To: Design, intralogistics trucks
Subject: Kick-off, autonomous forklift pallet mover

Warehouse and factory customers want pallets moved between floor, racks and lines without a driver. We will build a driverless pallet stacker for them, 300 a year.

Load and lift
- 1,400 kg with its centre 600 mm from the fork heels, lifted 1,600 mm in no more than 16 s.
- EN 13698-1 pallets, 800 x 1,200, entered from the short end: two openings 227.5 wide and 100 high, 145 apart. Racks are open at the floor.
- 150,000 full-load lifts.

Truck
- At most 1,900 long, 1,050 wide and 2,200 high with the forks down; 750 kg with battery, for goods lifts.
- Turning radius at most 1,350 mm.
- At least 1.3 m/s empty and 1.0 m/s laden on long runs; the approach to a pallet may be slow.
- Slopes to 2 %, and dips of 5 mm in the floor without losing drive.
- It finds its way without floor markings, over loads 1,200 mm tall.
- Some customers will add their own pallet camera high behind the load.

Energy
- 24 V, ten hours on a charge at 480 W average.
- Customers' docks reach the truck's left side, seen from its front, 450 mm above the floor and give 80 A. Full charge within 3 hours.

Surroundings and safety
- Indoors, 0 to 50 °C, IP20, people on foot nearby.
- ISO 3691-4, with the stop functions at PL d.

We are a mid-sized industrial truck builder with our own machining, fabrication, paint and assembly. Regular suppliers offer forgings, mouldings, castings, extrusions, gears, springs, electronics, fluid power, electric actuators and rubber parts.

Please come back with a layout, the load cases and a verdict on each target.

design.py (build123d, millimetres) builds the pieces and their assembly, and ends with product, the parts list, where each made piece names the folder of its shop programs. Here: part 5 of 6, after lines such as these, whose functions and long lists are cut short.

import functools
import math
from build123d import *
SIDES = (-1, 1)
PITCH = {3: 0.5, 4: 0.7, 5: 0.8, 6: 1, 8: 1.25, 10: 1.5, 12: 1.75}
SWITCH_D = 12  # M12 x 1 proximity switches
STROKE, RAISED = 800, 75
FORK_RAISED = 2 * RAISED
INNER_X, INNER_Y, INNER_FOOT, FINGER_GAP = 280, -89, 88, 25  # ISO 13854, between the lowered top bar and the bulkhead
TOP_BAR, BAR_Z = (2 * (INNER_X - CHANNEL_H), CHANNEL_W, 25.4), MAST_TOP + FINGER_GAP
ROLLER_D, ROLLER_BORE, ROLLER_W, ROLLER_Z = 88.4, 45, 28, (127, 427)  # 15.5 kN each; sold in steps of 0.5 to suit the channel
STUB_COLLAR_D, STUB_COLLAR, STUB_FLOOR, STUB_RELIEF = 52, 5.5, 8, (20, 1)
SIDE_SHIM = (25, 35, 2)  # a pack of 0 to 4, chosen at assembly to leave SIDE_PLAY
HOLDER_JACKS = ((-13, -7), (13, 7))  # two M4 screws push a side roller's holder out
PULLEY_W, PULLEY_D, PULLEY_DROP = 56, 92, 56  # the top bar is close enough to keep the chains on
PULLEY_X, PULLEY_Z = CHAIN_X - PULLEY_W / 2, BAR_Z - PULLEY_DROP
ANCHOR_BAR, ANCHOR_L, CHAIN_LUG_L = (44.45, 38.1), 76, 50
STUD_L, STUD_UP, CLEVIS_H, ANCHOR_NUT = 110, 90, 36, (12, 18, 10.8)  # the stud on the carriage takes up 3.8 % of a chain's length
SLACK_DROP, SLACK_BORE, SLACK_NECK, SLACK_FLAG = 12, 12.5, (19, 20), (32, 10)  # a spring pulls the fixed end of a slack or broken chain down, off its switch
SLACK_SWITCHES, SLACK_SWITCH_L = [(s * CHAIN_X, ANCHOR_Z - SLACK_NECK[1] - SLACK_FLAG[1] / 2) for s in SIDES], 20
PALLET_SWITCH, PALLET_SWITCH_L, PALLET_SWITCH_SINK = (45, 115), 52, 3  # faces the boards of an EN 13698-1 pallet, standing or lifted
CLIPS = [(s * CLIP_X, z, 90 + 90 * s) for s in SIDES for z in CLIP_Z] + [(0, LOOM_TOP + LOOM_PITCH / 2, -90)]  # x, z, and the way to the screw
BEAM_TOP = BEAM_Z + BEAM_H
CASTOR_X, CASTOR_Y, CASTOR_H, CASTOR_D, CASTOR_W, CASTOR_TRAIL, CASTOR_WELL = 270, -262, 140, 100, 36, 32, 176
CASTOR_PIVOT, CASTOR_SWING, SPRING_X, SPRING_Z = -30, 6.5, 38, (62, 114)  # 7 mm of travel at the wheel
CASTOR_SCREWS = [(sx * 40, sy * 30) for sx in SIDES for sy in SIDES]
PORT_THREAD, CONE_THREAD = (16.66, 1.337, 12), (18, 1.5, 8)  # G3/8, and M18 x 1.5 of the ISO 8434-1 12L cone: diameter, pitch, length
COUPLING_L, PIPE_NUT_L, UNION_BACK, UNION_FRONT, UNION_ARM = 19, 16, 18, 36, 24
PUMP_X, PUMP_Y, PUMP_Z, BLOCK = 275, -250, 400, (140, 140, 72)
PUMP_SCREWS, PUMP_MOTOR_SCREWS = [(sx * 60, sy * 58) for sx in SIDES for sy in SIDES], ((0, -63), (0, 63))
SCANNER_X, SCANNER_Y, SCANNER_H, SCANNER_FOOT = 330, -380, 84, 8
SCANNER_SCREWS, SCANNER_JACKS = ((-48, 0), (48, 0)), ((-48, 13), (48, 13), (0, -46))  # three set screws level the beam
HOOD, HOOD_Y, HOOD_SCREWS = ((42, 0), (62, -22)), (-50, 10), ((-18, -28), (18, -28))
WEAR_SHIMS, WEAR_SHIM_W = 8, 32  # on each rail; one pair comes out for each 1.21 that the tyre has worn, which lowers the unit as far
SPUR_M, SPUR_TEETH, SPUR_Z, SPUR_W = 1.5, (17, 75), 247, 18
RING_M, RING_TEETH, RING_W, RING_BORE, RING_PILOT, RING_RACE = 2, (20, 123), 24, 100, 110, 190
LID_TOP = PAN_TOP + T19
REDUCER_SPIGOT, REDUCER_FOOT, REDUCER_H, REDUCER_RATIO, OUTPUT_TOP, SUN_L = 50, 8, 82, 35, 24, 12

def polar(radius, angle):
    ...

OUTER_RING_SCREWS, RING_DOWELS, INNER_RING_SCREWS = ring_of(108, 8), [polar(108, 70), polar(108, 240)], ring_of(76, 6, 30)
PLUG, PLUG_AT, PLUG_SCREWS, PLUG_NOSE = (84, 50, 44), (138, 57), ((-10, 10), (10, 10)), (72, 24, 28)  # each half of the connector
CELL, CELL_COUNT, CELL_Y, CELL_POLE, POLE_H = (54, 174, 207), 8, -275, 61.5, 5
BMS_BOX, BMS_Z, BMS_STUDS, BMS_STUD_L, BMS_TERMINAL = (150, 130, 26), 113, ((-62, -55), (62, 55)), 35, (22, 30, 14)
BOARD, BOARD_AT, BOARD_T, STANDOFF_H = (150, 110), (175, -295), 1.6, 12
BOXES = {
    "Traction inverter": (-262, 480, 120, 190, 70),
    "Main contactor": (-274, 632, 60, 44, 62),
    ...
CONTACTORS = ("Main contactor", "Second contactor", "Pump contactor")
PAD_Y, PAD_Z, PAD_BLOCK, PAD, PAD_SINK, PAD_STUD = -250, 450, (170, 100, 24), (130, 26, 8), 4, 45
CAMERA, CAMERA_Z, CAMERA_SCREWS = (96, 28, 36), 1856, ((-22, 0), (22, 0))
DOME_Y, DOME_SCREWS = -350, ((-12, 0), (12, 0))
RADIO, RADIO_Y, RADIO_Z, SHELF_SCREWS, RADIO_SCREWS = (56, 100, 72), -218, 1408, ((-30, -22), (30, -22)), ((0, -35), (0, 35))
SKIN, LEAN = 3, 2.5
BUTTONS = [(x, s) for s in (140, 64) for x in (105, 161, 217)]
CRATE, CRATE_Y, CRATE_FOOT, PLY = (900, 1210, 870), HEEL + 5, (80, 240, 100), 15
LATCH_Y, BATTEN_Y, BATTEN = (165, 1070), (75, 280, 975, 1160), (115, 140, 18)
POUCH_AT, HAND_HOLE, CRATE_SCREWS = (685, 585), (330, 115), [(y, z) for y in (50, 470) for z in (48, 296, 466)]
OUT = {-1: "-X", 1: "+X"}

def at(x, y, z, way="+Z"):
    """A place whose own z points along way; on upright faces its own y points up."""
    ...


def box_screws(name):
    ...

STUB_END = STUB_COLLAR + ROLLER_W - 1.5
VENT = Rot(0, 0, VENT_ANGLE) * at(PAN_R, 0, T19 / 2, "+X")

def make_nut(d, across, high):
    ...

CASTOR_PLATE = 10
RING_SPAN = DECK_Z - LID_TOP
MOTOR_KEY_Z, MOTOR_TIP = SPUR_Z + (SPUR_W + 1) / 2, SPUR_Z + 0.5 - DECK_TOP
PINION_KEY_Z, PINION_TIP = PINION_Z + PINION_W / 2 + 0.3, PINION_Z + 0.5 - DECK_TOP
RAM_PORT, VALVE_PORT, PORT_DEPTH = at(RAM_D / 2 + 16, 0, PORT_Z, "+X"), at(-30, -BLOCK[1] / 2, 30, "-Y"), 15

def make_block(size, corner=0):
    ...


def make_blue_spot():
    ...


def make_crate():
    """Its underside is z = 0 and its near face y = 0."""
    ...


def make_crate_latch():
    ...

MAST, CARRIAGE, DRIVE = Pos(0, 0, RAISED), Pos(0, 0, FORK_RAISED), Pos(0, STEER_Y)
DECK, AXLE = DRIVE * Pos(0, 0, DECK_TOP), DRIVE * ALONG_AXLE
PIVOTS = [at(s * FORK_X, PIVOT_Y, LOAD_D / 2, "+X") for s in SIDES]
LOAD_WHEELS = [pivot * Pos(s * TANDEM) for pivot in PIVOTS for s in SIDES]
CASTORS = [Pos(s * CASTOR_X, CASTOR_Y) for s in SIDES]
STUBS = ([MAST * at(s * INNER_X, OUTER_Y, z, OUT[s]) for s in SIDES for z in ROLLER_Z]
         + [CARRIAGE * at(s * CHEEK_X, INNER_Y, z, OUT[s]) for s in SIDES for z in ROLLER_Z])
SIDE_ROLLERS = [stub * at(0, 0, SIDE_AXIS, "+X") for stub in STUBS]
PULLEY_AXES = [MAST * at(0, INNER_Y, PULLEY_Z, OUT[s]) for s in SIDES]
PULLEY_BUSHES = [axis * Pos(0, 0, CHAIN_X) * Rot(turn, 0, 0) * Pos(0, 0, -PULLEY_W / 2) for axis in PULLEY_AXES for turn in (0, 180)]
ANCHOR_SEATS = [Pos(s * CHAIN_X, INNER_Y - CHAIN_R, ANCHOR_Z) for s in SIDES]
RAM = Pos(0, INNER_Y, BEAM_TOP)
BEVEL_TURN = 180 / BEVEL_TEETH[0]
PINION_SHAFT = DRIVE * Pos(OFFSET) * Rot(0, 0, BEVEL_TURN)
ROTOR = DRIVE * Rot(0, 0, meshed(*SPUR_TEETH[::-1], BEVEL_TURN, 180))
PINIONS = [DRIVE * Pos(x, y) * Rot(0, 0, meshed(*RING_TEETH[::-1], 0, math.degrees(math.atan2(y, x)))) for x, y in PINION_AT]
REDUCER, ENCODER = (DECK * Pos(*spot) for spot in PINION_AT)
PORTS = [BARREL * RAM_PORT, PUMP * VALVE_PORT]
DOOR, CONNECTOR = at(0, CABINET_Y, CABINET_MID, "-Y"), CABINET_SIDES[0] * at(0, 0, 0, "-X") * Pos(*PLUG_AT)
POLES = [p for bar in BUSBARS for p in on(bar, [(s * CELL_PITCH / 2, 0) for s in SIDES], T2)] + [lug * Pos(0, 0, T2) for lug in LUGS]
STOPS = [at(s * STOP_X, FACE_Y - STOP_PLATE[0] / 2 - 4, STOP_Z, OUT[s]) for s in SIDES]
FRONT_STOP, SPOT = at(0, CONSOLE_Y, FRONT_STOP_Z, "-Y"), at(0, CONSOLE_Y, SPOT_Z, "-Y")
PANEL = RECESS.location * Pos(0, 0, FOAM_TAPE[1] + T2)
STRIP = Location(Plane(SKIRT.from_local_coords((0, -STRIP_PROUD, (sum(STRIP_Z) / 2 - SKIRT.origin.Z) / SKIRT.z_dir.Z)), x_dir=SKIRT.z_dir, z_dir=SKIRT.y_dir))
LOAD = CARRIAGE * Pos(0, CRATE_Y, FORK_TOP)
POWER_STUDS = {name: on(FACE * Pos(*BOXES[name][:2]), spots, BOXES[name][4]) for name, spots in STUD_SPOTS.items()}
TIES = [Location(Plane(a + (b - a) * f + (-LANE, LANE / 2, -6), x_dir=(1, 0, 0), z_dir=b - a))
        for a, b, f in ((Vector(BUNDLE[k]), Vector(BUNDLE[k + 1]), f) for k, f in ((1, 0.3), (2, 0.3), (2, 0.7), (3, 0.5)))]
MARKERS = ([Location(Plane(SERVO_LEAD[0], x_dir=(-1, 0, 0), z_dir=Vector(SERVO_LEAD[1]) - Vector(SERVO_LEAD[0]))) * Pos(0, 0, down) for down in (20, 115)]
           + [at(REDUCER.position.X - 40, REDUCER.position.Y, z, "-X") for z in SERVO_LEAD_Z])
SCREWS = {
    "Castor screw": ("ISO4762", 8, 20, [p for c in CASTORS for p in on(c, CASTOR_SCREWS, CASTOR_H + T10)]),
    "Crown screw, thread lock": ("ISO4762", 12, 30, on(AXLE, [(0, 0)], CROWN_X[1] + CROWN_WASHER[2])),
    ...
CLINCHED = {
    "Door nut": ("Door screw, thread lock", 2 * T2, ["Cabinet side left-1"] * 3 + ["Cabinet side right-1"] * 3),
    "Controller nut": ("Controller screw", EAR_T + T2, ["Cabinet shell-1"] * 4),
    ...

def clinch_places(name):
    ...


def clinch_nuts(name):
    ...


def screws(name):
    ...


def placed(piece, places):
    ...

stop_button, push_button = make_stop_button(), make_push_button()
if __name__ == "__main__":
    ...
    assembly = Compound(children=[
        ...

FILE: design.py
        PANEL * Pos(*BUTTONS[5]) * push_button,  # Start button-1
        SPOT * make_blue_spot(),  # Blue spot-1
        SPOT * Pos(0, 0, -SKIN - 6) * make_nut(40, 46, 6),  # Spot nut-1

        LOAD * make_crate(),  # Crate-1
        *placed(make_crate_latch(), [LOAD * at(s * CRATE[0] / 2, y - CRATE_Y, CRATE[2] - 62, OUT[s]) for s in SIDES for y in LATCH_Y]
                + [LOAD * at(s * CRATE[0] / 2, CRATE[1] - 75, CRATE[2] - 185, OUT[s]) * Rot(0, 0, 90) for s in SIDES]),  # Crate latch
        LOAD * at(-CRATE[0] / 2, *POUCH_AT, "-X") * make_block((300, 215, 2), 6),  # Document pouch-1

        *clinch_nuts("Door nut"),  # Door nut
        *clinch_nuts("Controller nut"),  # Controller nut
        *clinch_nuts("Strap nut"),  # Strap nut
        *clinch_nuts("Tray nut"),  # Tray nut
        *clinch_nuts("Stem nut"),  # Stem nut
        *clinch_nuts("Console nut"),  # Console nut
        *clinch_nuts("Head nut"),  # Head nut
        *clinch_nuts("Lidar nut"),  # Lidar nut
        *clinch_nuts("Module nut"),  # Module nut
        *clinch_nuts("Screen nut"),  # Screen nut
        *screws("Castor screw"),  # Castor screw
        *screws("Crown screw, thread lock"),  # Crown screw, thread lock
        *screws("Gear cover screw, thread lock"),  # Gear cover screw, thread lock
        *screws("Wheel screw, thread lock"),  # Wheel screw, thread lock
        *screws("Lid screw"),  # Lid screw
        *screws("Outer ring screw, thread lock"),  # Outer ring screw, thread lock
        *screws("Inner ring screw, thread lock"),  # Inner ring screw, thread lock
        *screws("Motor screw"),  # Motor screw
        *screws("Motor pinion screw, thread lock"),  # Motor pinion screw, thread lock
        *screws("Pinion screw, thread lock"),  # Pinion screw, thread lock
        *screws("Reducer screw"),  # Reducer screw
        *screws("Drive plate screw"),  # Drive plate screw
        *screws("Power unit screw"),  # Power unit screw
        *screws("Pump motor screw"),  # Pump motor screw
        *screws("Hose clip screw"),  # Hose clip screw
        *screws("Height encoder screw, thread lock"),  # Height encoder screw, thread lock
        *screws("Pulley pin bolt, thread lock"),  # Pulley pin bolt, thread lock
        *screws("Rod screw"),  # Rod screw
        *screws("Ram foot screw"),  # Ram foot screw
        *screws("Top plate screw"),  # Top plate screw
        *screws("Anchor screw, thread lock"),  # Anchor screw, thread lock
        *screws("Tip sensor screw"),  # Tip sensor screw
        *screws("Fork lidar screw"),  # Fork lidar screw
        *screws("Carrier screw"),  # Carrier screw
        *screws("Box screw, thread lock"),  # Box screw, thread lock
        *screws("Cabinet screw, thread lock"),  # Cabinet screw, thread lock
        *screws("Busbar screw"),  # Busbar screw
        *screws("Strap screw, thread lock"),  # Strap screw, thread lock
        *screws("Tray screw, thread lock"),  # Tray screw, thread lock
        *screws("Door screw, thread lock"),  # Door screw, thread lock
        *screws("Plug screw"),  # Plug screw
        *screws("Controller screw"),  # Controller screw
        *screws("Board screw"),  # Board screw
        *screws("Stop bracket screw, thread lock"),  # Stop bracket screw, thread lock
        *screws("Contact plate screw, thread lock"),  # Contact plate screw, thread lock
        *screws("Contact block screw"),  # Contact block screw
        *screws("Scanner screw"),  # Scanner screw
        *screws("Hood screw"),  # Hood screw
        *screws("Post screw, thread lock"),  # Post screw, thread lock
        *screws("Dome screw"),  # Dome screw
        *screws("Camera screw"),  # Camera screw
        *screws("Lidar screw"),  # Lidar screw
        *screws("Head screw"),  # Head screw
        *screws("Lamp screw"),  # Lamp screw
        *screws("Device bracket screw, thread lock"),  # Device bracket screw, thread lock
        *screws("Module screw"),  # Module screw
        *screws("Shelf screw, thread lock"),  # Shelf screw, thread lock
        *screws("Radio screw"),  # Radio screw
        *screws("Strip screw"),  # Strip screw
        *screws("Wing screw"),  # Wing screw
        *screws("Stem screw"),  # Stem screw
        *screws("Screen screw"),  # Screen screw
        *screws("Console screw"),  # Console screw
    ])

    def each(name, *numbers):
        """Copies of a piece by their numbers, or all of a kind of screw."""
        return [f"{name}-{k}" for k in numbers or range(1, len(SCREWS[name][3]) + 1)]

    def upto(name, count):
        return each(name, *range(1, count + 1))

    def one(*names):
        return [f"{name}-1" for name in names]

    def made(material, finish, *names):
        return {name: {"folder": name.lower().replace(" ", "_"), "material": material, "finish": finish} for name in names}

    def unit(bought, **parts):
        """The parts of one bought unit: finish, grams and tapped holes of each."""
        return {name.replace("_", " "): {"bought": bought, "finish": finish, "grams": grams, **({"threads": more[0]} if more else {})}
                for name, (finish, grams, *more) in parts.items()}

    def thread(d, spots, z0, z1, male=False, pitch=None):
        return [{"male": male, "d": d, "pitch": pitch or PITCH[d], "from": [*spot, z0], "to": [*spot, z1]} for spot in spots]

    def spot(place):
        return list(place.position)

    def way(place):
        return [round(v, 6) for v in Plane(place).z_dir]

    def thread_at(size, place, length, male=False):
        """Runs down from the face of place."""
        return [{"male": male, "d": size[0], "pitch": size[1], "from": spot(place), "to": spot(place * Pos(0, 0, -length))}]

    def hinge(name, on_body, place, **more):
        return {"name": name, "type": "hinge", "on": on_body, "moves": name, "at": spot(place), "axis": way(place), **more}

    def put(copies, direction=None, travel=60, **more):
        return {"put": copies, **({"from": direction, "travel": travel} if direction else {}), **more}

    def fasten(name, travel=0):
        """Each screw goes in along its own axis."""
        _, _, length, places = SCREWS[name]
        ways = {}
        for k in range(1, len(places) + 1):
            ways.setdefault(tuple(way(places[k - 1])), []).append(f"{name}-{k}")
        return [put(copies, list(direction), travel or length + 2) for direction, copies in ways.items()]

    def clinch(name):
        return [put(each(name, k + 1), way(place), 3) for k, place in enumerate(clinch_places(name))]

    def group(name, *steps):
        return {"group": name, "steps": list(steps)}

    UP, DOWN, FRONT, REAR, LEFT, RIGHT = [0, 0, 1], [0, 0, -1], [0, -1, 0], [0, 1, 0], [-1, 0, 0], [1, 0, 0]
    OUTWARD, INWARD, CENTRE = (LEFT, RIGHT), (RIGHT, LEFT), [(0, 0)]
    S355, DC01, C45, GEAR_STEEL = "structural steel S355", "steel DC01", "steel C45", "case-hardening steel 16MnCr5"
    FRAME, COVER, PALE, BLACK, ZINC, STEEL = "#26282c paint", "#2a2c31 plastic", "#d6d0c4 paint", "black plastic", "zinc steel", "steel"
    BUTTON_THREAD, SHAFT_THREAD = thread(22, CENTRE, 0, -14, True, 1), thread(5, CENTRE, PINION_TIP, PINION_TIP + 12.5)
    CARTRIDGE = {"male": True, "d": 20, "pitch": 1.5, "from": [20, -BLOCK[1] / 2, 34], "to": [20, 20 - BLOCK[1] / 2, 34]}
    CAP_THREAD = thread_at(CONE_THREAD, Location(), CONE_THREAD[2])

    pieces = {
        **made(S355, FRAME, "Bulkhead", "Cross beam", "Base plate", "Outer channel left", "Outer channel right", "Leg", "Leg cheek", "Leg nose", "Rocker stop",
               "Drive wall", "Drive rail left", "Drive rail right", "Castor bridge", "Pump shelf", "Skirt tab", "Console tab", "Inner channel left",
               "Inner channel right", "Top bar", "Mast tie", "Pulley lug", "Roller stub", "Carriage plate", "Carriage cheek", "Chain lug", "Wire plate", "Fork",
               "Fork doubler", "Fork nose", "Fork conduit", "Post foot", "Post back", "Post", "Radio shelf", "Contact plate", "Drive plate", "Gear lid", "Gear cover"),
        **made(S355, ZINC, "Rocker plate", "Anchor block", "Top plate"), **made(DC01, ZINC, "Wear shim"),
        **made(C45, ZINC, "Load axle", "Load spacer", "Pivot pin", "Pulley pin", "Pulley bush", "Chain pulley", "Anchor sleeve"),
        **made(C45, "blackened steel", "Gear spacer", "Wheel spacer", "Wheel hub", "Crown washer"),
        **made("alloy steel 42CrMo4", STEEL, "Wheel shaft"),
        **made(GEAR_STEEL, STEEL, "Motor pinion", "Spur wheel", "Steering pinion"),
        **made("ductile iron", "black paint", "Gear housing"),
        **made(DC01, PALE, "Cabinet shell", "Cabinet side left", "Cabinet side right", "Cabinet door", "Tray guide", "Console bracket", "Device bracket"),
        **made(S355, "#b9bcc0 paint", "Stop bracket"), **made(S355, PALE, "Stem bracket"),
        **made(S355, FRAME, "End plate"), **made(DC01, FRAME, "Cell tray", "Battery strap", "Head plate", "Lidar stand", "Stop backing", "Scanner hood"),
        **made("copper", "nickel", "Busbar"), **made("foam", "black foam", "Strap pad"),
        **made("aluminium 5052-H32", "#141416 paint", "Desk panel"),
        **made("aluminium 5052-H32", "white paint", "Name plate"),
        **made("ABS", COVER, "Front cover", "Console", "Head shell"),
        **made("acrylic", "#12d5f0 plastic", "Light guide"),
        **made("FR4", "green", "Interface board", "Light strip board"),
        "Corner lens left": {"folder": "corner_lens", "material": "acrylic", "finish": "#ffd91a plastic"},
        "Corner lens right": {"folder": "corner_lens", "material": "acrylic", "finish": "#c8f4ff plastic"},
        **{name: {"bought": f"{standard} M{d}x{length}"} for name, (standard, d, length, _) in SCREWS.items()},
        **{name: {"bought": f"CLINCH M{SCREWS[screw][1]}"} for name, (screw, *_) in CLINCHED.items()},
        "Load bearing inner ring": {"bought": "BEARING 6204"}, "Load bearing outer ring": {"bought": "BEARING 6204"},
        "Pivot clip": {"bought": "DIN6799 12"}, "Dowel": {"bought": "ISO2338 6x16"}, "Anchor nut": {"bought": "ISO4032 M12"}, "Pad nut": {"bought": "ISO4032 M8"},
        "Levelling screw": {"bought": f"ISO4026 M5x{SCANNER_FOOT}"},
        "Plug nut": {"bought": "ISO7040 M5"}, "Board standoff": {"bought": f"STANDOFF M3x{STANDOFF_H}"},
        "Management stud": {"bought": f"STUD M4x{BMS_STUD_L}"}, "Management nut": {"bought": "ISO10511 M4"},
        **unit("conical spring washer DIN 6796 M6", Pole_washer=(ZINC, 1.4)),
        **unit("safety bumper, rubber switch edge 30 x 30, four wires", Bumper=("black rubber", 1400)),
        **unit("sintered bronze bush 16 x 20 x 9.5", Rocker_bush=("bronze", 8)),
        **unit("polyurethane load roller 80 x 70 on a steel core, 600 kg", Load_wheel=("#3a3028 plastic", 800)),
        **unit("sprung swivel castor 100 x 36, polyurethane, 400 kg, preload 900 N", Castor_plate=(ZINC, 640, thread(8, CASTOR_SCREWS, CASTOR_H, CASTOR_H - CASTOR_PLATE)),
               Castor_fork=(ZINC, 1100), Castor_arm=(ZINC, 400), Castor_spring=("blackened steel", 55), Castor_wheel=("#3a3028 plastic", 850)),
        **unit("polyurethane tread 230 x 75 x 200, 1200 kg", Drive_tyre=("#3a3028 plastic", 910)),
        **unit("oil-proof fibre gasket 180 x 155 x 0.5", Cover_gasket=("#3f6f52 plastic", 6)),
        **unit("oil plug DIN 908 M10x1 with sealing ring", Oil_plug=(ZINC, 6, thread(10, CENTRE, 0, -6, True, 1))),
        **unit("sintered bronze vent plug M10x1", Vent_plug=("bronze", 4, thread(10, CENTRE, 0, -8, True, 1))),
        **unit("shim pack DIN 988 30 x 42", Crown_shim=(STEEL, 3)), **unit("shim pack DIN 988 20 x 28", Pinion_shim=(STEEL, 1)),
        **unit("shim pack DIN 988 25 x 35", Side_shim=(STEEL, 7)), **unit("steel sealing ring for a greased bearing 32004", Grease_ring=(ZINC, 3)),
        **unit("taper roller bearing 32007", Wheel_bearing_cone=(STEEL, 140), Wheel_bearing_cup=(STEEL, 85)),
        **unit("taper roller bearing 32004", Pinion_bearing_cone=(STEEL, 62), Pinion_bearing_cup=(STEEL, 38)),
        **unit("ball bearing 6206-2RS", Pulley_bearing_inner_ring=(STEEL, 70), Pulley_bearing_outer_ring=(STEEL, 130)),
        **unit("mast roller bearing 45 x 88.4 x 28, sealed", Mast_roller_inner_ring=(STEEL, 250), Mast_roller=(STEEL, 720)),
        **unit("mast side thrust roller 24 x 18 on needles, in a holder of 36", Side_roller_holder=(STEEL, 110, thread(4, HOLDER_JACKS, STUB_END, STUB_FLOOR + SIDE_SHIM[2])), Side_roller=(STEEL, 55)),
        **unit("lip seal DIN 3760 45 x 62 x 7 NBR", Wheel_seal=("black rubber", 18)),
        **unit("lip seal DIN 3760 30 x 47 x 7 NBR", Motor_seal=("black rubber", 12)),
        **unit("parallel key DIN 6885 A 8 x 7 x 28", Crown_key=(STEEL, 12)), **unit("parallel key DIN 6885 A 6 x 6 x 16", Spur_key=(STEEL, 4)),
        **unit("parallel key DIN 6885 A 5 x 5 x 20", Pinion_key=(STEEL, 4)), **unit("parallel key DIN 6885 A 4 x 4 x 14", Motor_key=(STEEL, 2)),
        **unit("washer DIN 9021 M10", Pulley_washer=(ZINC, 12)),
        **unit("washer DIN 9021 M5", Motor_pinion_washer=(ZINC, 1.5)), **unit("washer DIN 440 M5", Pinion_washer=(ZINC, 3.6)),
        **unit("case-hardened bevel gear, module 2.5, 60 teeth", Crown_wheel=(STEEL, 1500)),
        **unit("case-hardened bevel pinion shaft, module 2.5, 12 teeth", Bevel_pinion=(STEEL, 330)),
        **unit("sealed slewing bearing 100 x 250 with centring spigot, outer gear module 2, 123 teeth", Slewing_outer_ring=("blackened steel", 3300),
               Slewing_inner_ring=("blackened steel", 4900, thread(8, INNER_RING_SCREWS, RING_SPAN, RING_SPAN - 22))),
        **unit("induction motor 24 V 1.6 kW 5.66 N m 3250 rpm with safety encoder and 16 N m spring brake", Traction_motor_stator=("black paint", 13500),
               Traction_motor_rotor=(STEEL, 5500, thread(4, CENTRE, MOTOR_TIP, MOTOR_TIP + 10)), Traction_brake=("blackened steel", 3000), Traction_encoder=(BLACK, 200)),
        **unit("servo gear motor 24 V 400 W 1.27 N m 3000 rpm with absolute encoder and 35:1 planetary reducer", Steering_reducer=("aluminium", 1400),
               Steering_servo=("black paint", 600), Steering_servo_rotor=(STEEL, 350), Steering_servo_shield=("#a9aca4 paint", 300), Steering_servo_encoder=(BLACK, 150),
               Steering_output=(STEEL, 200, SHAFT_THREAD)),
        **unit("absolute safety encoder 58 mm, multiturn, CANopen 24 V", Steering_encoder=("black paint", 380), Steering_encoder_shaft=(STEEL, 120, SHAFT_THREAD)),
        **unit("inductive safety proximity switch M12 24 V", Proximity_switch=("nickel", 25, thread(SWITCH_D, CENTRE, 0, 34, True, 1))),
        **unit("inductive proximity switch M12 24 V, short, 4 mm range", Slack_switch=("nickel", 18, thread(SWITCH_D, CENTRE, 0, SLACK_SWITCH_L, True, 1))),
        **unit("diffuse photoelectric switch M12 24 V, 50 mm range", Pallet_switch=("nickel", 30, thread(SWITCH_D, CENTRE, 0, PALLET_SWITCH_L, True, 1))),
        **unit("lock nut M12x1", Switch_nut=("nickel", 4, thread(SWITCH_D, CENTRE, 0, 4, pitch=1))),
        **unit("hydraulic cylinder, single acting, bore 50, rod 40, stroke 800, 200 bar", Ram_barrel=("black paint", 7800, thread(12, CENTRE, 0, 24) + thread_at(PORT_THREAD, RAM_PORT, PORT_DEPTH)),
               Ram_rod=("chrome", 11200, thread(12, CENTRE, BAR_Z - BEAM_TOP, BAR_Z - BEAM_TOP - 26))),
        **unit("hydraulic pump unit: motor 24 V 2.2 kW with starter and thermal switch, 180 bar, check, relief and lowering valve", Oil_tank=("#e6e2d3 plastic", 3500), Pump_motor=(ZINC, 9000),
               Valve_block=("aluminium", 5000, thread(6, PUMP_MOTOR_SCREWS, BLOCK[2], BLOCK[2] - 14) + thread_at(PORT_THREAD, VALVE_PORT, PORT_DEPTH)
                            + [{**CARTRIDGE, "male": False, "to": [20, 24 - BLOCK[1] / 2, 34]}]),
               Lowering_valve=("#3b3b38 plastic", 400, [CARTRIDGE])),
        **unit("hydraulic stud coupling ISO 8434-1 12L, G3/8 with NBR seal",
               Port_coupling=(ZINC, 50, thread_at(PORT_THREAD, Location(), PORT_THREAD[2], True) + thread_at(CONE_THREAD, Pos(0, 0, COUPLING_L), 11, True))),
        **unit("hydraulic bulkhead elbow ISO 8434-1 12L",
               Bulkhead_elbow=(ZINC, 140, thread_at(CONE_THREAD, Pos(0, 0, UNION_FRONT), 32, True) + thread_at(CONE_THREAD, at(-UNION_ARM, 0, -UNION_BACK, "-X"), 11, True))),
        **unit("union nut with cutting ring ISO 8434-1 12L", Pipe_nut=(ZINC, 28, CAP_THREAD)),
        **unit("bulkhead lock nut M18x1.5", Elbow_nut=(ZINC, 12, thread_at(CONE_THREAD, Pos(0, 0, 6), 6))),
        **unit("crimped hose fitting DN8, DKOL 12L, straight", Hose_end=(ZINC, 80, CAP_THREAD)),
        **unit("crimped hose fitting DN8, DKOL 12L, 90 degrees with swivel nut", Hose_elbow=(ZINC, 100, CAP_THREAD)),
        **unit("polypropylene hose clip 14 mm", Hose_clip=(BLACK, 8)),
        **unit("anchor bolt M12 for leaf chain BL444", Chain_anchor=("blackened steel", 160, thread(12, CENTRE, STUD_UP - STUD_L, STUD_UP, True))),
        **unit("compression spring, wire 2, outside 24, free length 44, 4 active coils, ground ends", Anchor_spring=(ZINC, 10)),
        **unit("draw-wire safety encoder 2.4 m, two channels, CANopen 24 V", Height_encoder=("aluminium", 450)),
        **unit("threaded wire end M5", Wire_end=("stainless steel", 5, thread(5, CENTRE, 0, 9, True))),
        **unit("photoelectric sensor 24 V", Fork_tip_sensor=(BLACK, 40)),
        **unit("2D lidar 24 V 3 W, 180 degrees", Fork_lidar=(BLACK, 150)),
        **unit("end bracket with strain relief for an energy chain 15 high, R55", Carrier_end=(BLACK, 16)), **unit("nylon cable clip for two leads of 4 mm", Lead_clip=(BLACK, 2)),
        **unit("rubber grommet for a 25 mm hole", Grommet=("black rubber", 4)), **unit("rubber grommet for a 25 mm hole in 10 mm plate", Loom_grommet=("black rubber", 6)),
        **unit("rubber grommet for a 25 mm hole in 5 mm wall", Post_grommet=("black rubber", 5)), **unit("nylon marker cable tie", Cable_tie=("white plastic", 1)),
        **unit("nylon blanking plug for a 16 mm hole", Blanking_plug=(BLACK, 1)), **unit("nylon cable tie with a marker tag 24 x 12", Marker_tie=("white plastic", 0.8)),
        **unit("self-adhesive nylon cable clip 4 mm", Post_clip=("#e6dfb4 plastic", 2)), **unit("self-adhesive nylon flat cable clamp 58 mm", Loom_clamp=(BLACK, 7)),
        **unit("LiFePO4 prismatic cell 3.2 V 210 Ah", Battery_cell=("#2d62b0 plastic", 4200, thread(6, [(0, s * CELL_POLE) for s in SIDES], CELL[2] + POLE_H, CELL[2] + POLE_H - 10))),
        **unit("battery management and protection unit 8S 300 A with thermistors, CAN", Battery_management=("red paint", 750)),
        **unit("tubular cable lug 50 mm2, M6", Cable_lug=("tin", 20)),
        **unit("battery connector, two poles, 320 A, with spring detent and pull handle", Battery_socket=(BLACK, 300), Battery_plug=(BLACK, 330)),
        "Cell pad": {"bought": "self-adhesive silicone foam tape 50 x 8", "finish": "black foam", "material": "foam", "grams": 45},
        "End pad": {"bought": "self-adhesive silicone foam cell pad 100 x 180 x 8", "finish": "black foam", "material": "foam", "grams": 38},
        "Insulating sheet": {"bought": "self-adhesive polycarbonate insulating film 0.5", "finish": BLACK, "material": "PC", "grams": 46},
        "Cell separator": {"bought": "self-adhesive glass-epoxy cell separator 174 x 207 x 1", "finish": "#c9c25a plastic", "material": "FR4", "grams": 68},
        **unit("navigation controller 24 V 48 W, fanless", Navigation_controller=("#8d8c88 paint", 1900)),
        **unit("AC traction inverter 24 V 200 A, CAN, with precharge and two-channel safe torque off", Traction_inverter=(BLACK, 1900)),
        **unit("terminal boot for 25 mm2 cable", Terminal_boot=("#c4202c rubber", 22)),
        **unit("rubber boot for a power stud", Stud_boot=("black rubber", 7)),
        **unit("safety relay and motion monitor module 24 V 6 W, PL e", Safety_relays=(BLACK, 450)),
        **unit("contactor 24 V 250 A with mirror contact and coil varistor", Main_contactor=(BLACK, 520)), **unit("fuse 250 A in its holder", Main_fuse=("#b06a48 plastic", 130)),
        **unit("fuse 150 A in its holder", Pump_fuse=("#b06a48 plastic", 130)),
        **unit("fuse block with minus bar, 40 A, 20 A and 7.5 A", Branch_fuses=(BLACK, 190)), **unit("contactor 24 V 100 A with coil diode", Charge_contactor=(BLACK, 260)),
        **unit("servo drive 24 V 50 A peak, CANopen", Steering_drive=("black paint", 650)),
        **unit("isolated DC-DC converter 24 V to 24 V 300 W with enable input", Converter=("aluminium", 750)),
        **unit("Ethernet switch with wireless client 24 V 8 W", Network_switch=("black paint", 380)),
        **unit("warning sounder 24 V 3 W", Sounder=(BLACK, 120)),
        **unit("emergency stop button 22 mm, two NC contacts", Emergency_stop_button=("#d3222a plastic", 60, BUTTON_THREAD)),
        **unit("legend ring for a stop button", Stop_collar=("#f2b21c plastic", 3)),
        **unit("panel nut M22x1", Button_nut=(BLACK, 3, thread(22, CENTRE, 0, 5, pitch=1))),
        **unit("panel nut M40x1.5", Spot_nut=(BLACK, 6, thread(40, CENTRE, 0, 6, pitch=1.5))),
        **unit("push button 22 mm 24 V", Push_button=("stainless steel", 35, BUTTON_THREAD)),
        **unit("key selector switch 22 mm 24 V", Selector_switch=(BLACK, 40, BUTTON_THREAD)),
        **unit("lit push button 22 mm 24 V", Start_button=("#19e08a plastic", 35, BUTTON_THREAD)),
        **unit("blue LED spot lamp 24 V 6 W", Blue_spot=("#8fa8ff plastic", 110, thread(40, CENTRE, 0, -14, True, 1.5))),
        **unit("charging contact block, two poles, 100 A", Charging_block=(BLACK, 560), Charging_pad=("nickel", 240, thread(8, [(PAD_STUD, 0)], 2, -14, True))),
        **unit("safety laser scanner 24 V 4 W, 270 degrees", Safety_scanner=(BLACK, 600, thread(5, SCANNER_JACKS, 0, SCANNER_FOOT) + thread(4, HOOD_SCREWS, SCANNER_H, SCANNER_H - 10)),
               Scanner_window=("#101014 plastic", 80), Scanner_lamp=("#2df06a plastic", 2)),
        **unit("navigation lidar 24 V 10 W, 360 degrees", Navigation_lidar=(BLACK, 800)),
        **unit("depth camera, USB 5 V 3 W", Depth_camera=("#18181c paint", 110, thread(4, CAMERA_SCREWS, 0, 10))),
        **unit("dome camera 24 V 2 W", Floor_camera=("#15151c plastic", 70, thread(4, DOME_SCREWS, 0, 10))),
        **unit("LED status light bar 24 V 2 W", Status_lamp=("#7d7462 plastic", 35)),
        **unit("blue LED lamp 24 V 3 W", Blue_lamp_base=(BLACK, 50), Blue_lamp=("#5fb4ff plastic", 15)),
        **unit("compact camera 24 V 2 W", Post_camera=(BLACK, 25), Post_camera_lens=("#4d8fb8 plastic", 5)),
        **unit("green LED signal column 24 V 3 W", Green_lamp_base=(BLACK, 50), Green_lamp=("#19e07a plastic", 90)),
        **unit("wireless antenna, stud mount M6", Antenna=(BLACK, 25, thread(6, CENTRE, 0, -6, True))),
        **unit("modular safety controller 24 V 6 W", Safety_module=("#f3cf45 plastic", 700), Module_terminals=(BLACK, 120), Module_plug=(BLACK, 10)),
        **unit("5G radio modem 24 V 6 W", Radio=("#cfcbc0 paint", 350, thread(4, RADIO_SCREWS, 0, 10))),
        **unit("flexible self-adhesive LED strip 24 V 3 W", Corner_LED_strip=("white plastic", 8)),
        **unit("nylon spacer 3.2 x 6 x 4", Strip_spacer=("white plastic", 0.1)), **unit("double-sided acrylic foam tape 10 x 0.8", Panel_tape=("black foam", 8)),
        **unit("touch screen 5.7 inch 24 V 5 W", Touch_screen=("#e4dfcf plastic", 330), Screen_glass=("#c3d2e4 plastic", 30)),
        **{name: {**part, "prop": True} for name, part in unit("plywood transport crate", Crate=("#e0a458 paint", 45000), Crate_latch=(ZINC, 150), Document_pouch=("#ddd8c0 plastic", 60)).items()},
    }

    def rings(name, *numbers):
        return each(f"{name} inner ring", *numbers) + each(f"{name} outer ring", *numbers)

    def tapers(name, k):
        return each(f"{name} cone", k) + each(f"{name} cup", k)

    def stubs(*numbers):
        return [copy for name in ("Roller stub", "Mast roller inner ring", "Side shim", "Side roller holder") for copy in each(name, *numbers)]

    bodies = {
        "frame": one("Bulkhead"),
        "steering": [*one("Gear housing", "Gear cover", "Cover gasket", "Gear lid", "Vent plug", "Wheel seal", "Motor seal", "Slewing outer ring"), *upto("Oil plug", 2), *upto("Dowel", 4),
                     *upto("Wheel bearing cup", 2), *upto("Pinion bearing cup", 2), *each("Gear cover screw, thread lock"), *each("Lid screw"), *each("Outer ring screw, thread lock")],
        "drive wheel": [*one("Wheel shaft", "Wheel hub", "Drive tyre", "Wheel spacer", "Crown shim", "Crown wheel", "Crown washer"), *upto("Crown key", 2), *upto("Wheel bearing cone", 2),
                        *each("Crown screw, thread lock"), *each("Wheel screw, thread lock")],
        "pinion shaft": [*one("Bevel pinion", "Pinion shim", "Gear spacer", "Spur key", "Spur wheel", "Grease ring"), *upto("Pinion bearing cone", 2)],
        "traction rotor": one("Traction motor rotor", "Motor key", "Motor pinion", "Motor pinion washer", "Motor pinion screw, thread lock"),
        "steering pinion": one("Steering output", "Pinion key", "Steering pinion", "Pinion washer", "Pinion screw, thread lock"),
        "steering rotor": one("Steering servo rotor"),
        "encoder pinion": ["Steering encoder shaft-1", "Pinion key-2", "Steering pinion-2", "Pinion washer-2", "Pinion screw, thread lock-2"],
        "mast": [*one("Inner channel left", "Inner channel right", "Top bar", "Mast tie", "Top plate", "Ram rod", "Rod screw"), *upto("Pulley lug", 4),
                 *upto("Pulley bearing inner ring", 4), *upto("Pulley bush", 4), *upto("Pulley pin", 2), *upto("Pulley washer", 2), *each("Pulley pin bolt, thread lock"),
                 *each("Top plate screw"), *stubs(1, 2, 3, 4)],
        "carriage": [*one("Carriage plate", "Wire plate", "Wire end", "Crate", "Document pouch"), *upto("Carriage cheek", 2), *upto("Chain lug", 2), *upto("Fork", 2), *upto("Fork doubler", 4),
                     *upto("Fork nose", 4), *upto("Fork conduit", 2), *upto("Fork tip sensor", 2), *each("Tip sensor screw"), "Pallet switch-1", "Switch nut-3",
                     "Carrier end-2", *upto("Lead clip", len(CLIPS)), *each("Carrier screw")[2:],
                     *each("Chain anchor", 3, 4), *each("Anchor nut", 5, 6, 7, 8), *stubs(5, 6, 7, 8), *upto("Crate latch", 6)],
        "battery plug": one("Battery plug"),
        **{f"chain end {k}": each("Chain anchor", k) + each("Anchor sleeve", k) + each("Anchor nut", 2 * k - 1, 2 * k) for k in (1, 2)},
        **{f"mast roller {k}": each("Mast roller", k) for k in range(1, 9)},
        **{f"side roller {k}": each("Side roller", k) for k in range(1, 9)},
        **{f"pulley {k}": each("Chain pulley", k) + each("Pulley bearing outer ring", 2 * k - 1, 2 * k) for k in (1, 2)},
        **{f"rocker {k}": [c for name in ("Rocker plate", "Rocker bush", "Load axle") for c in each(name, 2 * k - 1, 2 * k)]
           + [c for name in ("Load bearing inner ring", "Load spacer") for c in each(name, *range(4 * k - 3, 4 * k + 1))] for k in (1, 2)},
        **{f"load wheel {k}": each("Load wheel", k) + each("Load bearing outer ring", 2 * k - 1, 2 * k) for k in range(1, 5)},
        **{f"castor {k}": each("Castor fork", k) + each("Castor spring", 2 * k - 1, 2 * k) for k in (1, 2)},
        **{f"castor arm {k}": each("Castor arm", k) for k in (1, 2)},
        **{f"castor wheel {k}": each("Castor wheel", k) for k in (1, 2)},
    }

    def joined(how, first, *others):
        return [[first, other, how] for other in others]

    def pairs(how, firsts, seconds):
        return [[a, b, how] for a, b in zip(firsts, seconds)]

    def twice(name, count):
        return [copy for copy in upto(name, count) for _ in SIDES]

    def box_copy(name):
        return f"Main contactor-{CONTACTORS.index(name) + 1}" if name in CONTACTORS else f"{name}-1"

    CHANNELS, INNER_CHANNELS = one("Outer channel left", "Outer channel right"), one("Inner channel left", "Inner channel right")
    joins = [
        # MAG butt welds in both bevels, preheated to 150 C, the root gouged from the second side, ground flush, tested by ultrasound to ISO 5817 B
        *joined("weld", "Cross beam-1", *upto("Leg", 2)),
        # MAG butt welds in the J-grooves under a fillet of 5, the root gouged and welded from below, the toes ground and tested by magnetic particles; fillets down the flanges
        *joined("weld", "Carriage plate-1", *upto("Fork", 2)),
        # MAG fillet welds
        *joined("weld", "Bulkhead-1", *one("Cross beam", "Base plate", "Pump shelf"), *CHANNELS, *upto("Drive wall", 2), *upto("Castor bridge", 2), *upto("Console tab", 2)),
        *joined("weld", "Cross beam-1", *CHANNELS),
        *joined("weld", "Base plate-1", *upto("Drive wall", 2)), *pairs("weld", upto("Skirt tab", 2), upto("Castor bridge", 2)),
        *pairs("weld", upto("Drive wall", 2) * 2, one("Drive rail left", "Drive rail right") + upto("Castor bridge", 2)),
        *pairs("weld", upto("Leg cheek", 4) * 3, twice("Leg", 2) + twice("Leg nose", 2) + twice("Rocker stop", 2)),
        *joined("weld", "Top bar-1", *INNER_CHANNELS, *upto("Pulley lug", 4)), *joined("weld", "Mast tie-1", *INNER_CHANNELS),
        *pairs("weld", upto("Roller stub", 8), [c for c in INNER_CHANNELS for _ in SIDES] + twice("Carriage cheek", 2)),
        *joined("weld", "Carriage plate-1", "Wire plate-1", *upto("Carriage cheek", 2), *upto("Chain lug", 2), *upto("Fork doubler", 4)),
        *pairs("weld", upto("Fork doubler", 4) + upto("Fork nose", 4) + upto("Fork conduit", 2), twice("Fork", 2) * 2 + upto("Fork", 2)),
        *joined("weld", "Post back-1", *one("Post foot", "Post", "Head plate")), *joined("weld", "Head plate-1", *one("Post", "Lidar stand")),
        *joined("weld", "Cabinet shell-1", *one("Cabinet side left", "Cabinet side right"), *upto("Tray guide", 2), *upto("Console bracket", 2)), ["Cabinet door-1", "Stem bracket-1", "weld"],
        *joined("weld", "Cell tray-1", *upto("End plate", 2)),
        # press fits, clinched nuts and standoffs, and rubber that is pushed on
        *pairs("press", upto("Rocker bush", 4), upto("Rocker plate", 4)),
        *[[f"Load axle-{2 * k + a}", f"Rocker plate-{2 * k + b}", "press"] for k in (0, 1) for a in (1, 2) for b in (1, 2)],
        *pairs("press", upto("Load bearing outer ring", 8), twice("Load wheel", 4)),
        *pairs("press", upto("Pulley bearing outer ring", 4), twice("Chain pulley", 2)),
        *pairs("press", upto("Pulley bush", 4), upto("Pulley bearing inner ring", 4)),
        *pairs("press", upto("Mast roller inner ring", 8) + upto("Side roller holder", 8), upto("Roller stub", 8) * 2),
        *joined("press", "Gear housing-1", *upto("Wheel bearing cup", 2), *one("Pinion bearing cup", "Wheel seal"), *upto("Dowel", 2)),
        *joined("press", "Gear lid-1", "Motor seal-1", *each("Dowel", 3, 4)),
        *joined("press", "Bevel pinion-1", "Spur wheel-1", *upto("Pinion bearing cone", 2)), *joined("press", "Wheel shaft-1", *upto("Wheel bearing cone", 2)),
        *joined("press", "Cabinet shell-1", *upto("Board standoff", 6)), *joined("press", "End plate-2", *upto("Management stud", 2)),
        *[join for name, (*_, hosts) in CLINCHED.items() for join in pairs("press", upto(name, len(hosts)), hosts)],
        *joined("press", "Traction inverter-1", *upto("Terminal boot", 3)),
        *pairs("press", upto("Stud boot", 2 * len(POWER_STUDS)), [box_copy(name) for name in POWER_STUDS for _ in SIDES]),
        ["Valve block-1", "Oil tank-1", "press"],  # on an O-ring, under a band clamp
        *pairs("snap", upto("Grommet", 3), one("Cabinet side left", "Cabinet side left", "Cabinet shell")), *joined("snap", "Bulkhead-1", *upto("Loom grommet", 3)),
        *pairs("snap", upto("Castor bridge", 2) + one("Post back", "Post"), each("Loom grommet", 4, 5) + one("Post grommet", "Blanking plug")),
        # keyed and drawn against the shaft's shoulder by the end screw; an oil-proof anaerobic retaining compound keeps the reversing torque from fretting the keys
        *pairs("glue", one("Motor pinion", "Steering pinion"), one("Traction motor rotor", "Steering output")),
        # bonded with polyurethane adhesive or acrylic tape
        *joined("glue", "Front cover-1", *one("Corner lens left", "Corner lens right", "Name plate", "Light guide")),
        *pairs("glue", one("Corner lens left", "Corner lens right", "Console", "Head shell", "Base plate"), upto("Corner LED strip", 2) + one("Panel tape", "Status lamp", "Bumper")),
        ["Panel tape-1", "Desk panel-1", "glue"], *joined("glue", "Post-1", *upto("Post clip", 2)), *joined("glue", "Cabinet side right-1", *upto("Loom clamp", 2)),
        *joined("glue", "Cell tray-1", "Insulating sheet-1", *upto("Cell pad", 2)), *pairs("glue", ["Battery strap-1", *upto("End plate", 2)], ["Strap pad-1", *upto("End pad", 2)]),
        *pairs("glue", upto("Cell separator", CELL_COUNT + 1), one("Battery cell") + upto("Battery cell", CELL_COUNT)),
        ["Drive tyre-1", "Wheel hub-1", "glue"],  # a wheel maker casts the tread onto the blasted and primed rim
        *joined("rests", "Crate-1", *upto("Fork", 2)),
    ]

    TRAVEL, ROCK = [-RAISED, STROKE - RAISED], 4.8

    joints = [
        hinge("steering", "frame", DRIVE * Pos(0, 0, LID_TOP + RING_W / 2), range=[-110, 110]),
        hinge("drive wheel", "steering", AXLE),
        hinge("pinion shaft", "steering", PINION_SHAFT * Pos(0, 0, SPUR_Z)),
        hinge("traction rotor", "steering", DECK),
        hinge("steering pinion", "frame", REDUCER), hinge("steering rotor", "frame", REDUCER * Pos(0, 0, REDUCER_H)), hinge("encoder pinion", "frame", ENCODER),
        {"name": "mast", "type": "slide", "on": "frame", "moves": "mast", "at": spot(RAM * Pos(0, 0, STROKE / 2)), "axis": UP, "range": TRAVEL},
        {"name": "lift", "type": "slide", "on": "mast", "moves": "carriage", "at": [0, INNER_Y, FORK_RAISED + sum(ROLLER_Z) / 2], "axis": UP, "range": TRAVEL},
        {"name": "battery plug", "type": "slide", "on": "frame", "moves": "battery plug", "at": spot(CONNECTOR * Pos(0, (PLUG_NOSE[1] - PLUG[1]) / 2, PLUG[2] / 2)), "axis": DOWN,
         "range": [0, PLUG_NOSE[1] - 4], "comes_out": True, "holds_by": one("Battery socket", "Battery plug")},
        # the empty carriage pulls 600 N on each chain, against a spring of 92 N
        *[{"name": f"chain end {k + 1}", "type": "slide", "on": "frame", "moves": f"chain end {k + 1}", "at": spot(seat * Pos(0, 0, ANCHOR_BAR[1] / 2)), "axis": UP,
           "range": [-SLACK_DROP, 0], "holds_by": "load"} for k, seat in enumerate(ANCHOR_SEATS)],
        *[hinge(f"mast roller {k + 1}", "mast" if k < 4 else "carriage", stub * Pos(0, 0, STUB_COLLAR + ROLLER_W / 2)) for k, stub in enumerate(STUBS)],
        *[hinge(f"side roller {k + 1}", "mast" if k < 4 else "carriage", roller) for k, roller in enumerate(SIDE_ROLLERS)],
        *[hinge(f"pulley {k + 1}", "mast", axis * Pos(0, 0, PULLEY_X + PULLEY_W / 2)) for k, axis in enumerate(PULLEY_AXES)],
        # a tandem rocks where the floor is uneven
        *[hinge(f"rocker {k + 1}", "frame", pivot, range=[-ROCK, ROCK], holds_by="load") for k, pivot in enumerate(PIVOTS)],
        *[hinge(f"load wheel {k + 1}", f"rocker {k // 2 + 1}", wheel) for k, wheel in enumerate(LOAD_WHEELS)],
        *[hinge(f"castor {k + 1}", "frame", castor * Pos(0, 0, CASTOR_H - CASTOR_PLATE)) for k, castor in enumerate(CASTORS)],
        *[hinge(f"castor arm {k + 1}", f"castor {k + 1}", castor * at(0, CASTOR_PIVOT, CASTOR_D / 2, "+X"), range=[0, CASTOR_SWING]) for k, castor in enumerate(CASTORS)],
        *[hinge(f"castor wheel {k + 1}", f"castor arm {k + 1}", castor * at(0, CASTOR_TRAIL, CASTOR_D / 2, "+X")) for k, castor in enumerate(CASTORS)],
    ]

    def load_wheel(k):
        return group(f"load wheel {k}", put(each("Load wheel", k)), put(rings("Load bearing", 2 * k - 1), LEFT, 20), put(each("Load axle", k), RIGHT, 100),
                     put(rings("Load bearing", 2 * k), RIGHT, 40), put(each("Load spacer", 2 * k - 1), LEFT, 20), put(each("Load spacer", 2 * k), RIGHT, 20))

    def tandem(k):
        a, b = 2 * k - 1, 2 * k
        plates = [group(f"rocker plate {n}", put(each("Rocker plate", n)), put(each("Rocker bush", n), inside, 15)) for n, inside in zip((a, b), INWARD)]
        return [load_wheel(a), load_wheel(b), *plates,
                group(f"tandem {k}", put([f"@rocker plate {a}"]), put([f"@load wheel {a}"], RIGHT, 20), put([f"@load wheel {b}"], RIGHT, 20), put([f"@rocker plate {b}"], RIGHT, 20)),
                put([f"@tandem {k}"], DOWN, 90), put(each("Pivot pin", k), LEFT, 135), put(each("Pivot clip", k), FRONT, 25)]

    def pinion_on(k):
        return [put(each("Pinion key", k), list(Plane(PINIONS[k - 1]).x_dir), 10),
                *(put(each(name, k), DOWN, 25) for name in ("Steering pinion", "Pinion washer", "Pinion screw, thread lock"))]

    def rollers_on(k):
        out = way(STUBS[k - 1])
        return [put([f"Mast roller inner ring-{k}", f"Mast roller-{k}"], out, 30), put(each("Side shim", k), out, 30), put([f"Side roller holder-{k}", f"Side roller-{k}"], out, 30)]

    def anchor_stud(k):
        return group(f"anchor {k}", put(each("Chain anchor", k)), put(each("Anchor nut", 2 * k), DOWN, STUD_L))

    def through_panel(copy, nut, place):
        return [put([copy], way(place), 45), put([f"Button nut-{nut}"], [-v for v in way(place)], 36)]

    def box_on(name):
        """The boxes behind the drive unit are let down from above."""
        owners = [box for box in BOXES for _ in box_screws(box)]
        path = lambda out: [[0, -out, 0], [0, 0, 900]] if name in BEHIND_THE_DRIVE else [[0, -300, 0]]
        return [put([box_copy(name)], path=path(30)),
                *(put([screw], path=path(BOXES[name][4] + 26)) for screw, box in zip(each("Box screw, thread lock"), owners) if box == name)]

    def each_side(name, directions=OUTWARD, travel=60):
        return [put(each(name, k + 1), direction, travel) for k, direction in enumerate(directions)]

    BEHIND_THE_DRIVE = ("Branch fuses", "Pump contactor", "Pump fuse", "Sounder")
    order = [
        # the chassis is welded and painted
        put(one("Cross beam")), put(CHANNELS, UP), put(one("Bulkhead"), FRONT), put(upto("Leg", 2), REAR),
        put(each("Leg cheek", 1, 3), LEFT, 20), put(upto("Leg nose", 2), REAR), put(upto("Rocker stop", 2), UP), put(each("Leg cheek", 2, 4), RIGHT, 20),
        put(one("Base plate"), FRONT), put(upto("Drive wall", 2), FRONT, 300), put(upto("Castor bridge", 2), FRONT, 300), put(one("Drive rail left", "Drive rail right"), UP),
        put(one("Pump shelf"), FRONT), *each_side("Skirt tab"), put(upto("Console tab", 2), FRONT),
        put(one("Bulkhead elbow"), REAR, 40), put(one("Elbow nut"), FRONT, 30), put(one("Hose end"), FRONT, 12), put(one("Hose clip"), RIGHT, 20), *fasten("Hose clip screw"),
        # running gear
        *tandem(1), *tandem(2),
        *[put([f"Castor {part}-{k}" for part in ("plate", "fork", "arm", "wheel")] + each("Castor spring", 2 * k - 1, 2 * k), DOWN, 150) for k in (1, 2)], *fasten("Castor screw"),
        # the drive unit is built on the bench
        group("pinion shaft", put(one("Bevel pinion")), put(one("Pinion shim"), UP, 90), put(tapers("Pinion bearing", 1), UP, 90), put(one("Gear spacer"), UP, 80), put(one("Spur key"), list(polar(1, BEVEL_TURN)) + [0], 10),
              put(one("Spur wheel"), UP, 45), put(one("Grease ring"), UP, 20), put(tapers("Pinion bearing", 2), UP, 20)),
        group("wheel", put(one("Wheel hub")), put(one("Drive tyre"), LEFT, 80)),
        group("motor", put(one("Traction motor stator", "Traction motor rotor", "Traction brake", "Traction encoder")), put(one("Motor key"), list(Plane(ROTOR).x_dir), 10),
              put(one("Motor pinion"), DOWN, 25), put(one("Motor pinion washer"), DOWN, 10), *fasten("Motor pinion screw, thread lock")),
        group("servo", put(one("Steering reducer", "Steering servo", "Steering servo rotor", "Steering servo shield", "Steering servo encoder", "Steering output")),
              *pinion_on(1)),
        group("encoder", put(one("Steering encoder", "Steering encoder shaft")), *pinion_on(2)),
        group("drive unit", put(one("Gear housing")), put(tapers("Wheel bearing", 1), LEFT, 30), put(one("Wheel seal"), LEFT, 12), put(one("Wheel shaft"), LEFT, 90),
              put(one("Wheel spacer"), RIGHT, 90), put(tapers("Wheel bearing", 2), RIGHT, 80), put(one("Crown shim"), RIGHT),
              *[put(each("Crown key", k), path=[[0, y, 0], [60, 0, 0]]) for k, y in ((1, 15), (2, -15))], put(one("Crown wheel"), RIGHT), put(one("Crown washer"), RIGHT, 30),
              *fasten("Crown screw, thread lock"), put(["@pinion shaft"], UP, 110), put(upto("Dowel", 2), UP, 12), put(one("Gear lid"), UP, 25), *fasten("Lid screw"),
              put(one("Motor seal"), UP, 10), put(each("Dowel", 3, 4), UP, 12), put(one("Cover gasket"), RIGHT, 20),
              put(one("Gear cover"), RIGHT, 20), *fasten("Gear cover screw, thread lock"), put(["Oil plug-1"], RIGHT, 10), put(["Oil plug-2"], LEFT, 10),
              put(one("Vent plug"), way(VENT), 10),
              put(["@wheel"], LEFT, 90), *fasten("Wheel screw, thread lock"), put(one("Slewing outer ring", "Slewing inner ring"), UP, 20), *fasten("Outer ring screw, thread lock"),
              put(one("Drive plate"), UP, 20), *fasten("Inner ring screw, thread lock"), put(["@motor"], UP, 100), *fasten("Motor screw", 320), put(["@servo"], UP), put(["@encoder"], UP),
              *fasten("Reducer screw"), put(["Proximity switch-1"], UP, 20), put(["Switch nut-1"], UP, 30)),
        *[put(each("Wear shim", 2 * k + 1, 2 * k + 2), UP, 20) for k in range(WEAR_SHIMS)], put(["@drive unit"], path=[[0, 0, 5], [0, -12, 0], [0, 0, 1300]]), *fasten("Drive plate screw"),
        group("pump unit", put(one("Valve block")), put(one("Oil tank"), DOWN, 20), put(one("Pump motor"), UP, 20), *fasten("Pump motor screw", 190), put(one("Lowering valve"), FRONT, 25)),
        put(["@pump unit"], FRONT, 260), *fasten("Power unit screw"), put(["Port coupling-2"], FRONT, 15), put(one("Hose elbow"), FRONT, 12),
        put(one("Height encoder"), REAR, 100), *fasten("Height encoder screw, thread lock"), put(one("Fork lidar"), REAR, 100), *fasten("Fork lidar screw"),
        # carriage, inner mast and ram go in as one
        *[anchor_stud(k) for k in (3, 4)],
        group("carriage", put(one("Carriage plate")), put(upto("Fork", 2), REAR), put(upto("Fork conduit", 2), DOWN), put(upto("Fork doubler", 4), DOWN),
              put(upto("Fork nose", 4), DOWN), put(upto("Carriage cheek", 2), FRONT), put(upto("Chain lug", 2), FRONT), put(one("Wire plate"), FRONT),
              put(each("Roller stub", 5, 6), LEFT, 15), put(each("Roller stub", 7, 8), RIGHT, 15), *[step for k in range(5, 9) for step in rollers_on(k)],
              put(["@anchor 3"], UP, 70), put(["@anchor 4"], UP, 70), put(each("Anchor nut", 5, 7), DOWN, 30), put(one("Wire end"), DOWN, 12),
              put(upto("Fork tip sensor", 2), DOWN), *fasten("Tip sensor screw"), put(["Pallet switch-1"], FRONT, 40), put(["Switch nut-3"], FRONT, 30),
              put(["Carrier end-2", *upto("Lead clip", len(CLIPS))], FRONT, 20), put(each("Carrier screw")[2:], FRONT, 12)),
        # each bearing is pressed onto its bush by the inner ring, and then into the pulley by the outer ring
        *[group(f"pulley bearing {n + 1}", put(each("Pulley bush", n + 1)), put(rings("Pulley bearing", n + 1), way(bush), 30)) for n, bush in enumerate(PULLEY_BUSHES)],
        *[group(f"pulley {k}", put(each("Chain pulley", k)), put([f"@pulley bearing {2 * k - 1}"], INWARD[k - 1], 30), put([f"@pulley bearing {2 * k}"], OUTWARD[k - 1], 30)) for k in (1, 2)],
        group("mast", put(one("Top bar")), put(upto("Pulley lug", 4), DOWN), put(INNER_CHANNELS[:1], LEFT), put(INNER_CHANNELS[1:], RIGHT), put(one("Mast tie"), FRONT),
              put(each("Roller stub", 1, 2), LEFT, 15), put(each("Roller stub", 3, 4), RIGHT, 15), *[step for k in range(1, 5) for step in rollers_on(k)],
              put(["@pulley 1"], DOWN, 100), put(["@pulley 2"], DOWN, 100), *each_side("Pulley pin", travel=90),
              *each_side("Pulley washer", INWARD, 10), *fasten("Pulley pin bolt, thread lock"), put(["@carriage"], DOWN, 480),
              put(one("Ram barrel", "Ram rod"), DOWN, 1300), *fasten("Rod screw"), put(one("Top plate"), UP), *fasten("Top plate screw")),
        put(["@mast"], UP, 1250), *fasten("Ram foot screw"), put(["Port coupling-1"], way(PORTS[0]), 15), put(["Pipe nut-1"], way(PORTS[0]), 12), put(["Pipe nut-2"], path=[[-12, 0, 0], [0, 0, 55], [0, 100, 0]]),
        *[group(f"anchor block {k}", put(each("Anchor block", k)), put(each("Chain anchor", k), UP, STUD_L),
                *(put([copy], DOWN, 70) for copy in each("Anchor spring", k) + each("Anchor sleeve", k) + each("Anchor nut", 2 * k - 1, 2 * k))) for k in (1, 2)],
        put(["@anchor block 1"], REAR, 160), put(["@anchor block 2"], REAR, 160), *fasten("Anchor screw, thread lock"),
        put(["Proximity switch-2", *upto("Slack switch", 2)], FRONT, 15), put(each("Switch nut", 2, 4, 5), FRONT, 30), put(["Carrier end-1"], REAR, 160), put(each("Carrier screw", 1, 2), REAR, 12),
        # electrics
        put(upto("Loom grommet", 3), FRONT, 15), put(each("Loom grommet", 4, 5), UP, 15), *[step for name in BEHIND_THE_DRIVE for step in box_on(name)],
        *[step for name in BOXES if name not in BEHIND_THE_DRIVE for step in box_on(name)],
        put(upto("Terminal boot", 3), FRONT, 40), put(upto("Stud boot", 2 * len(POWER_STUDS)), FRONT, 15),
        group("strap", put(one("Battery strap")), put(one("Strap pad"), DOWN, 20)),
        *[group(f"cell {k}", put(each("Battery cell", k)), put(each("Cell separator", k + 1), RIGHT, 10), *[put(one("Cell separator"), LEFT, 10)] * (k == 1)) for k in range(1, CELL_COUNT + 1)],
        group("cells", put(one("Cell tray")), put(upto("End plate", 2), UP, 140), *clinch("Strap nut"), put(upto("Management stud", 2), LEFT, 40),
              put(one("Insulating sheet"), UP, 220), put(upto("End pad", 2), UP, 220), put(upto("Cell pad", 2), UP, 220),
              *[put([f"@cell {k}"], UP, 220) for k in (1, CELL_COUNT, *range(2, CELL_COUNT))], put(["@strap"], UP, 20), *fasten("Strap screw, thread lock"),
              put(one("Battery management"), RIGHT, 40), put(upto("Management nut", 2), RIGHT, 12), put(upto("Busbar", CELL_COUNT - 1) + upto("Cable lug", 2), UP, 20),
              put(upto("Pole washer", len(POLES)), UP, 20), *fasten("Busbar screw")),
        group("left side", put(one("Cabinet side left")), *clinch("Door nut")[:3]), group("right side", put(one("Cabinet side right")), *clinch("Door nut")[3:]),
        *[group(f"guide {k + 1}", put(each("Tray guide", k + 1)), nut) for k, nut in enumerate(clinch("Tray nut"))],
        group("cabinet", put(one("Cabinet shell")), put(["@guide 1"], FRONT, 220), put(["@guide 2"], FRONT, 220), put(["@left side"], LEFT), put(["@right side"], RIGHT), put(upto("Console bracket", 2), UP), put(upto("Board standoff", 6), DOWN, 15),
              *clinch("Controller nut"), *clinch("Console nut"),
              put(each("Grommet", 1, 2), LEFT, 10), put(["Grommet-3"], UP, 10), put(one("Battery socket"), LEFT), *fasten("Plug screw"), put(upto("Plug nut", 2), RIGHT, 10),
              put(one("Navigation controller"), UP), *fasten("Controller screw"), put(one("Interface board"), UP), *fasten("Board screw")),
        put(["@cabinet"], FRONT, 300), *fasten("Cabinet screw, thread lock"),
        # the battery goes in through the door, as it does in service
        put(["@cells"], FRONT, 300), *fasten("Tray screw, thread lock"),
        group("door", put(one("Cabinet door")), put(one("Stem bracket"), FRONT), *clinch("Stem nut")), put(["@door"], FRONT), *fasten("Door screw, thread lock"),
        put(upto("Stop bracket", 2), FRONT), *fasten("Stop bracket screw, thread lock"), *each_side("Stop collar"),
        *[step for k in (1, 2) for step in through_panel(f"Emergency stop button-{k}", k, STOPS[k - 1])],
        put(one("Contact plate"), LEFT), *fasten("Contact plate screw, thread lock"),
        group("contacts", put(one("Charging block")), put(upto("Charging pad", 2), LEFT, 45), put(upto("Pad nut", 2), RIGHT, 20)), put(["@contacts"], LEFT), *fasten("Contact block screw"),
        # the post
        group("head shell", put(one("Head shell")), put(one("Status lamp"), FRONT, 20)),
        group("device bracket", put(one("Device bracket")), *clinch("Module nut")),
        group("radio", put(one("Radio shelf")), put(one("Radio"), UP), *fasten("Radio screw")),
        group("post", put(one("Post back")), put(one("Post foot"), REAR), put(one("Post"), FRONT), put(one("Head plate"), UP), put(one("Lidar stand"), UP), *clinch("Head nut"), *clinch("Lidar nut"),
              put(one("Blue lamp base", "Blue lamp"), FRONT), put(one("Post camera", "Post camera lens"), FRONT), put(one("Green lamp base", "Green lamp"), RIGHT), *fasten("Lamp screw"),
              put(one("Floor camera"), FRONT), *fasten("Dome screw"), put(one("Depth camera"), FRONT), *fasten("Camera screw"), put(one("Navigation lidar"), UP), *fasten("Lidar screw"),
              put(["@head shell"], UP, 200), *fasten("Head screw"), put(one("Antenna"), RIGHT, 10), put(one("Post grommet"), LEFT, 12), put(one("Blanking plug"), FRONT, 12),
              put(["@device bracket"], LEFT), *fasten("Device bracket screw, thread lock"),
              put(one("Safety module", "Module terminals", "Module plug"), LEFT), *fasten("Module screw"), put(["@radio"], LEFT), *fasten("Shelf screw, thread lock")),
        put(["@post"], FRONT, 300), *fasten("Post screw, thread lock"), *each_side("Post clip", travel=15), put(upto("Loom clamp", 2), RIGHT, 15),
        put(upto("Cable tie", len(TIES)) + upto("Marker tie", len(MARKERS)), in_place="tied"),
        # covers
        group("strip", put(one("Light guide")), put(upto("Strip spacer", 3), way(STRIP), 10), put(one("Light strip board"), way(STRIP), 10), *fasten("Strip screw")),
        *[group(f"corner lamp {k}", put(one(lens)), put(each("Corner LED strip", k), [-s, 1, 0], 20)) for k, s, lens in ((1, -1, "Corner lens left"), (2, 1, "Corner lens right"))],
        group("front cover", put(one("Front cover")), put(["@strip"], REAR, 20), put(["@corner lamp 1"], [-1, -1, 0], 30), put(["@corner lamp 2"], [1, -1, 0], 30), put(one("Name plate"), FRONT, 10)),
        *[put([f"{part}-{k}" for part in ("Safety scanner", "Scanner window", "Scanner lamp")], FRONT, 120) for k in (1, 2)], put(upto("Levelling screw", 6), UP, 100), *fasten("Scanner screw"),
        put(one("Bumper"), FRONT, 350),
        # the front cover lifts over the scanners, which keep their setting
        put(["@front cover"], path=[[0, -30, 0], [0, 0, 45], [0, -340, 0]]), *fasten("Wing screw"), *fasten("Stem screw"),
        *each_side("Scanner hood", ([-1, -1, 0], [1, -1, 0]), 80), *fasten("Hood screw"),
        group("desk", put(one("Desk panel")), *clinch("Screen nut"), put(one("Touch screen", "Screen glass"), way(PANEL), 30), *fasten("Screen screw"),
              *[step for k, copy in enumerate(upto("Push button", 3) + upto("Selector switch", 2) + one("Start button")) for step in through_panel(copy, k + 4, PANEL)]),
        group("console", put(one("Console")), put(one("Panel tape"), way(PANEL), 10), put(["@desk"], way(PANEL), 50), put(one("Stop backing"), REAR, 40),
              *through_panel("Emergency stop button-3", 3, FRONT_STOP), put(one("Blue spot"), FRONT, 45), put(one("Spot nut"), REAR, 36)),
        put(["@console"], FRONT, 330), *fasten("Console screw"), put(one("Battery plug"), DOWN, 30),
        put([*one("Crate", "Document pouch"), *upto("Crate latch", 6)], UP, 100),
    ]
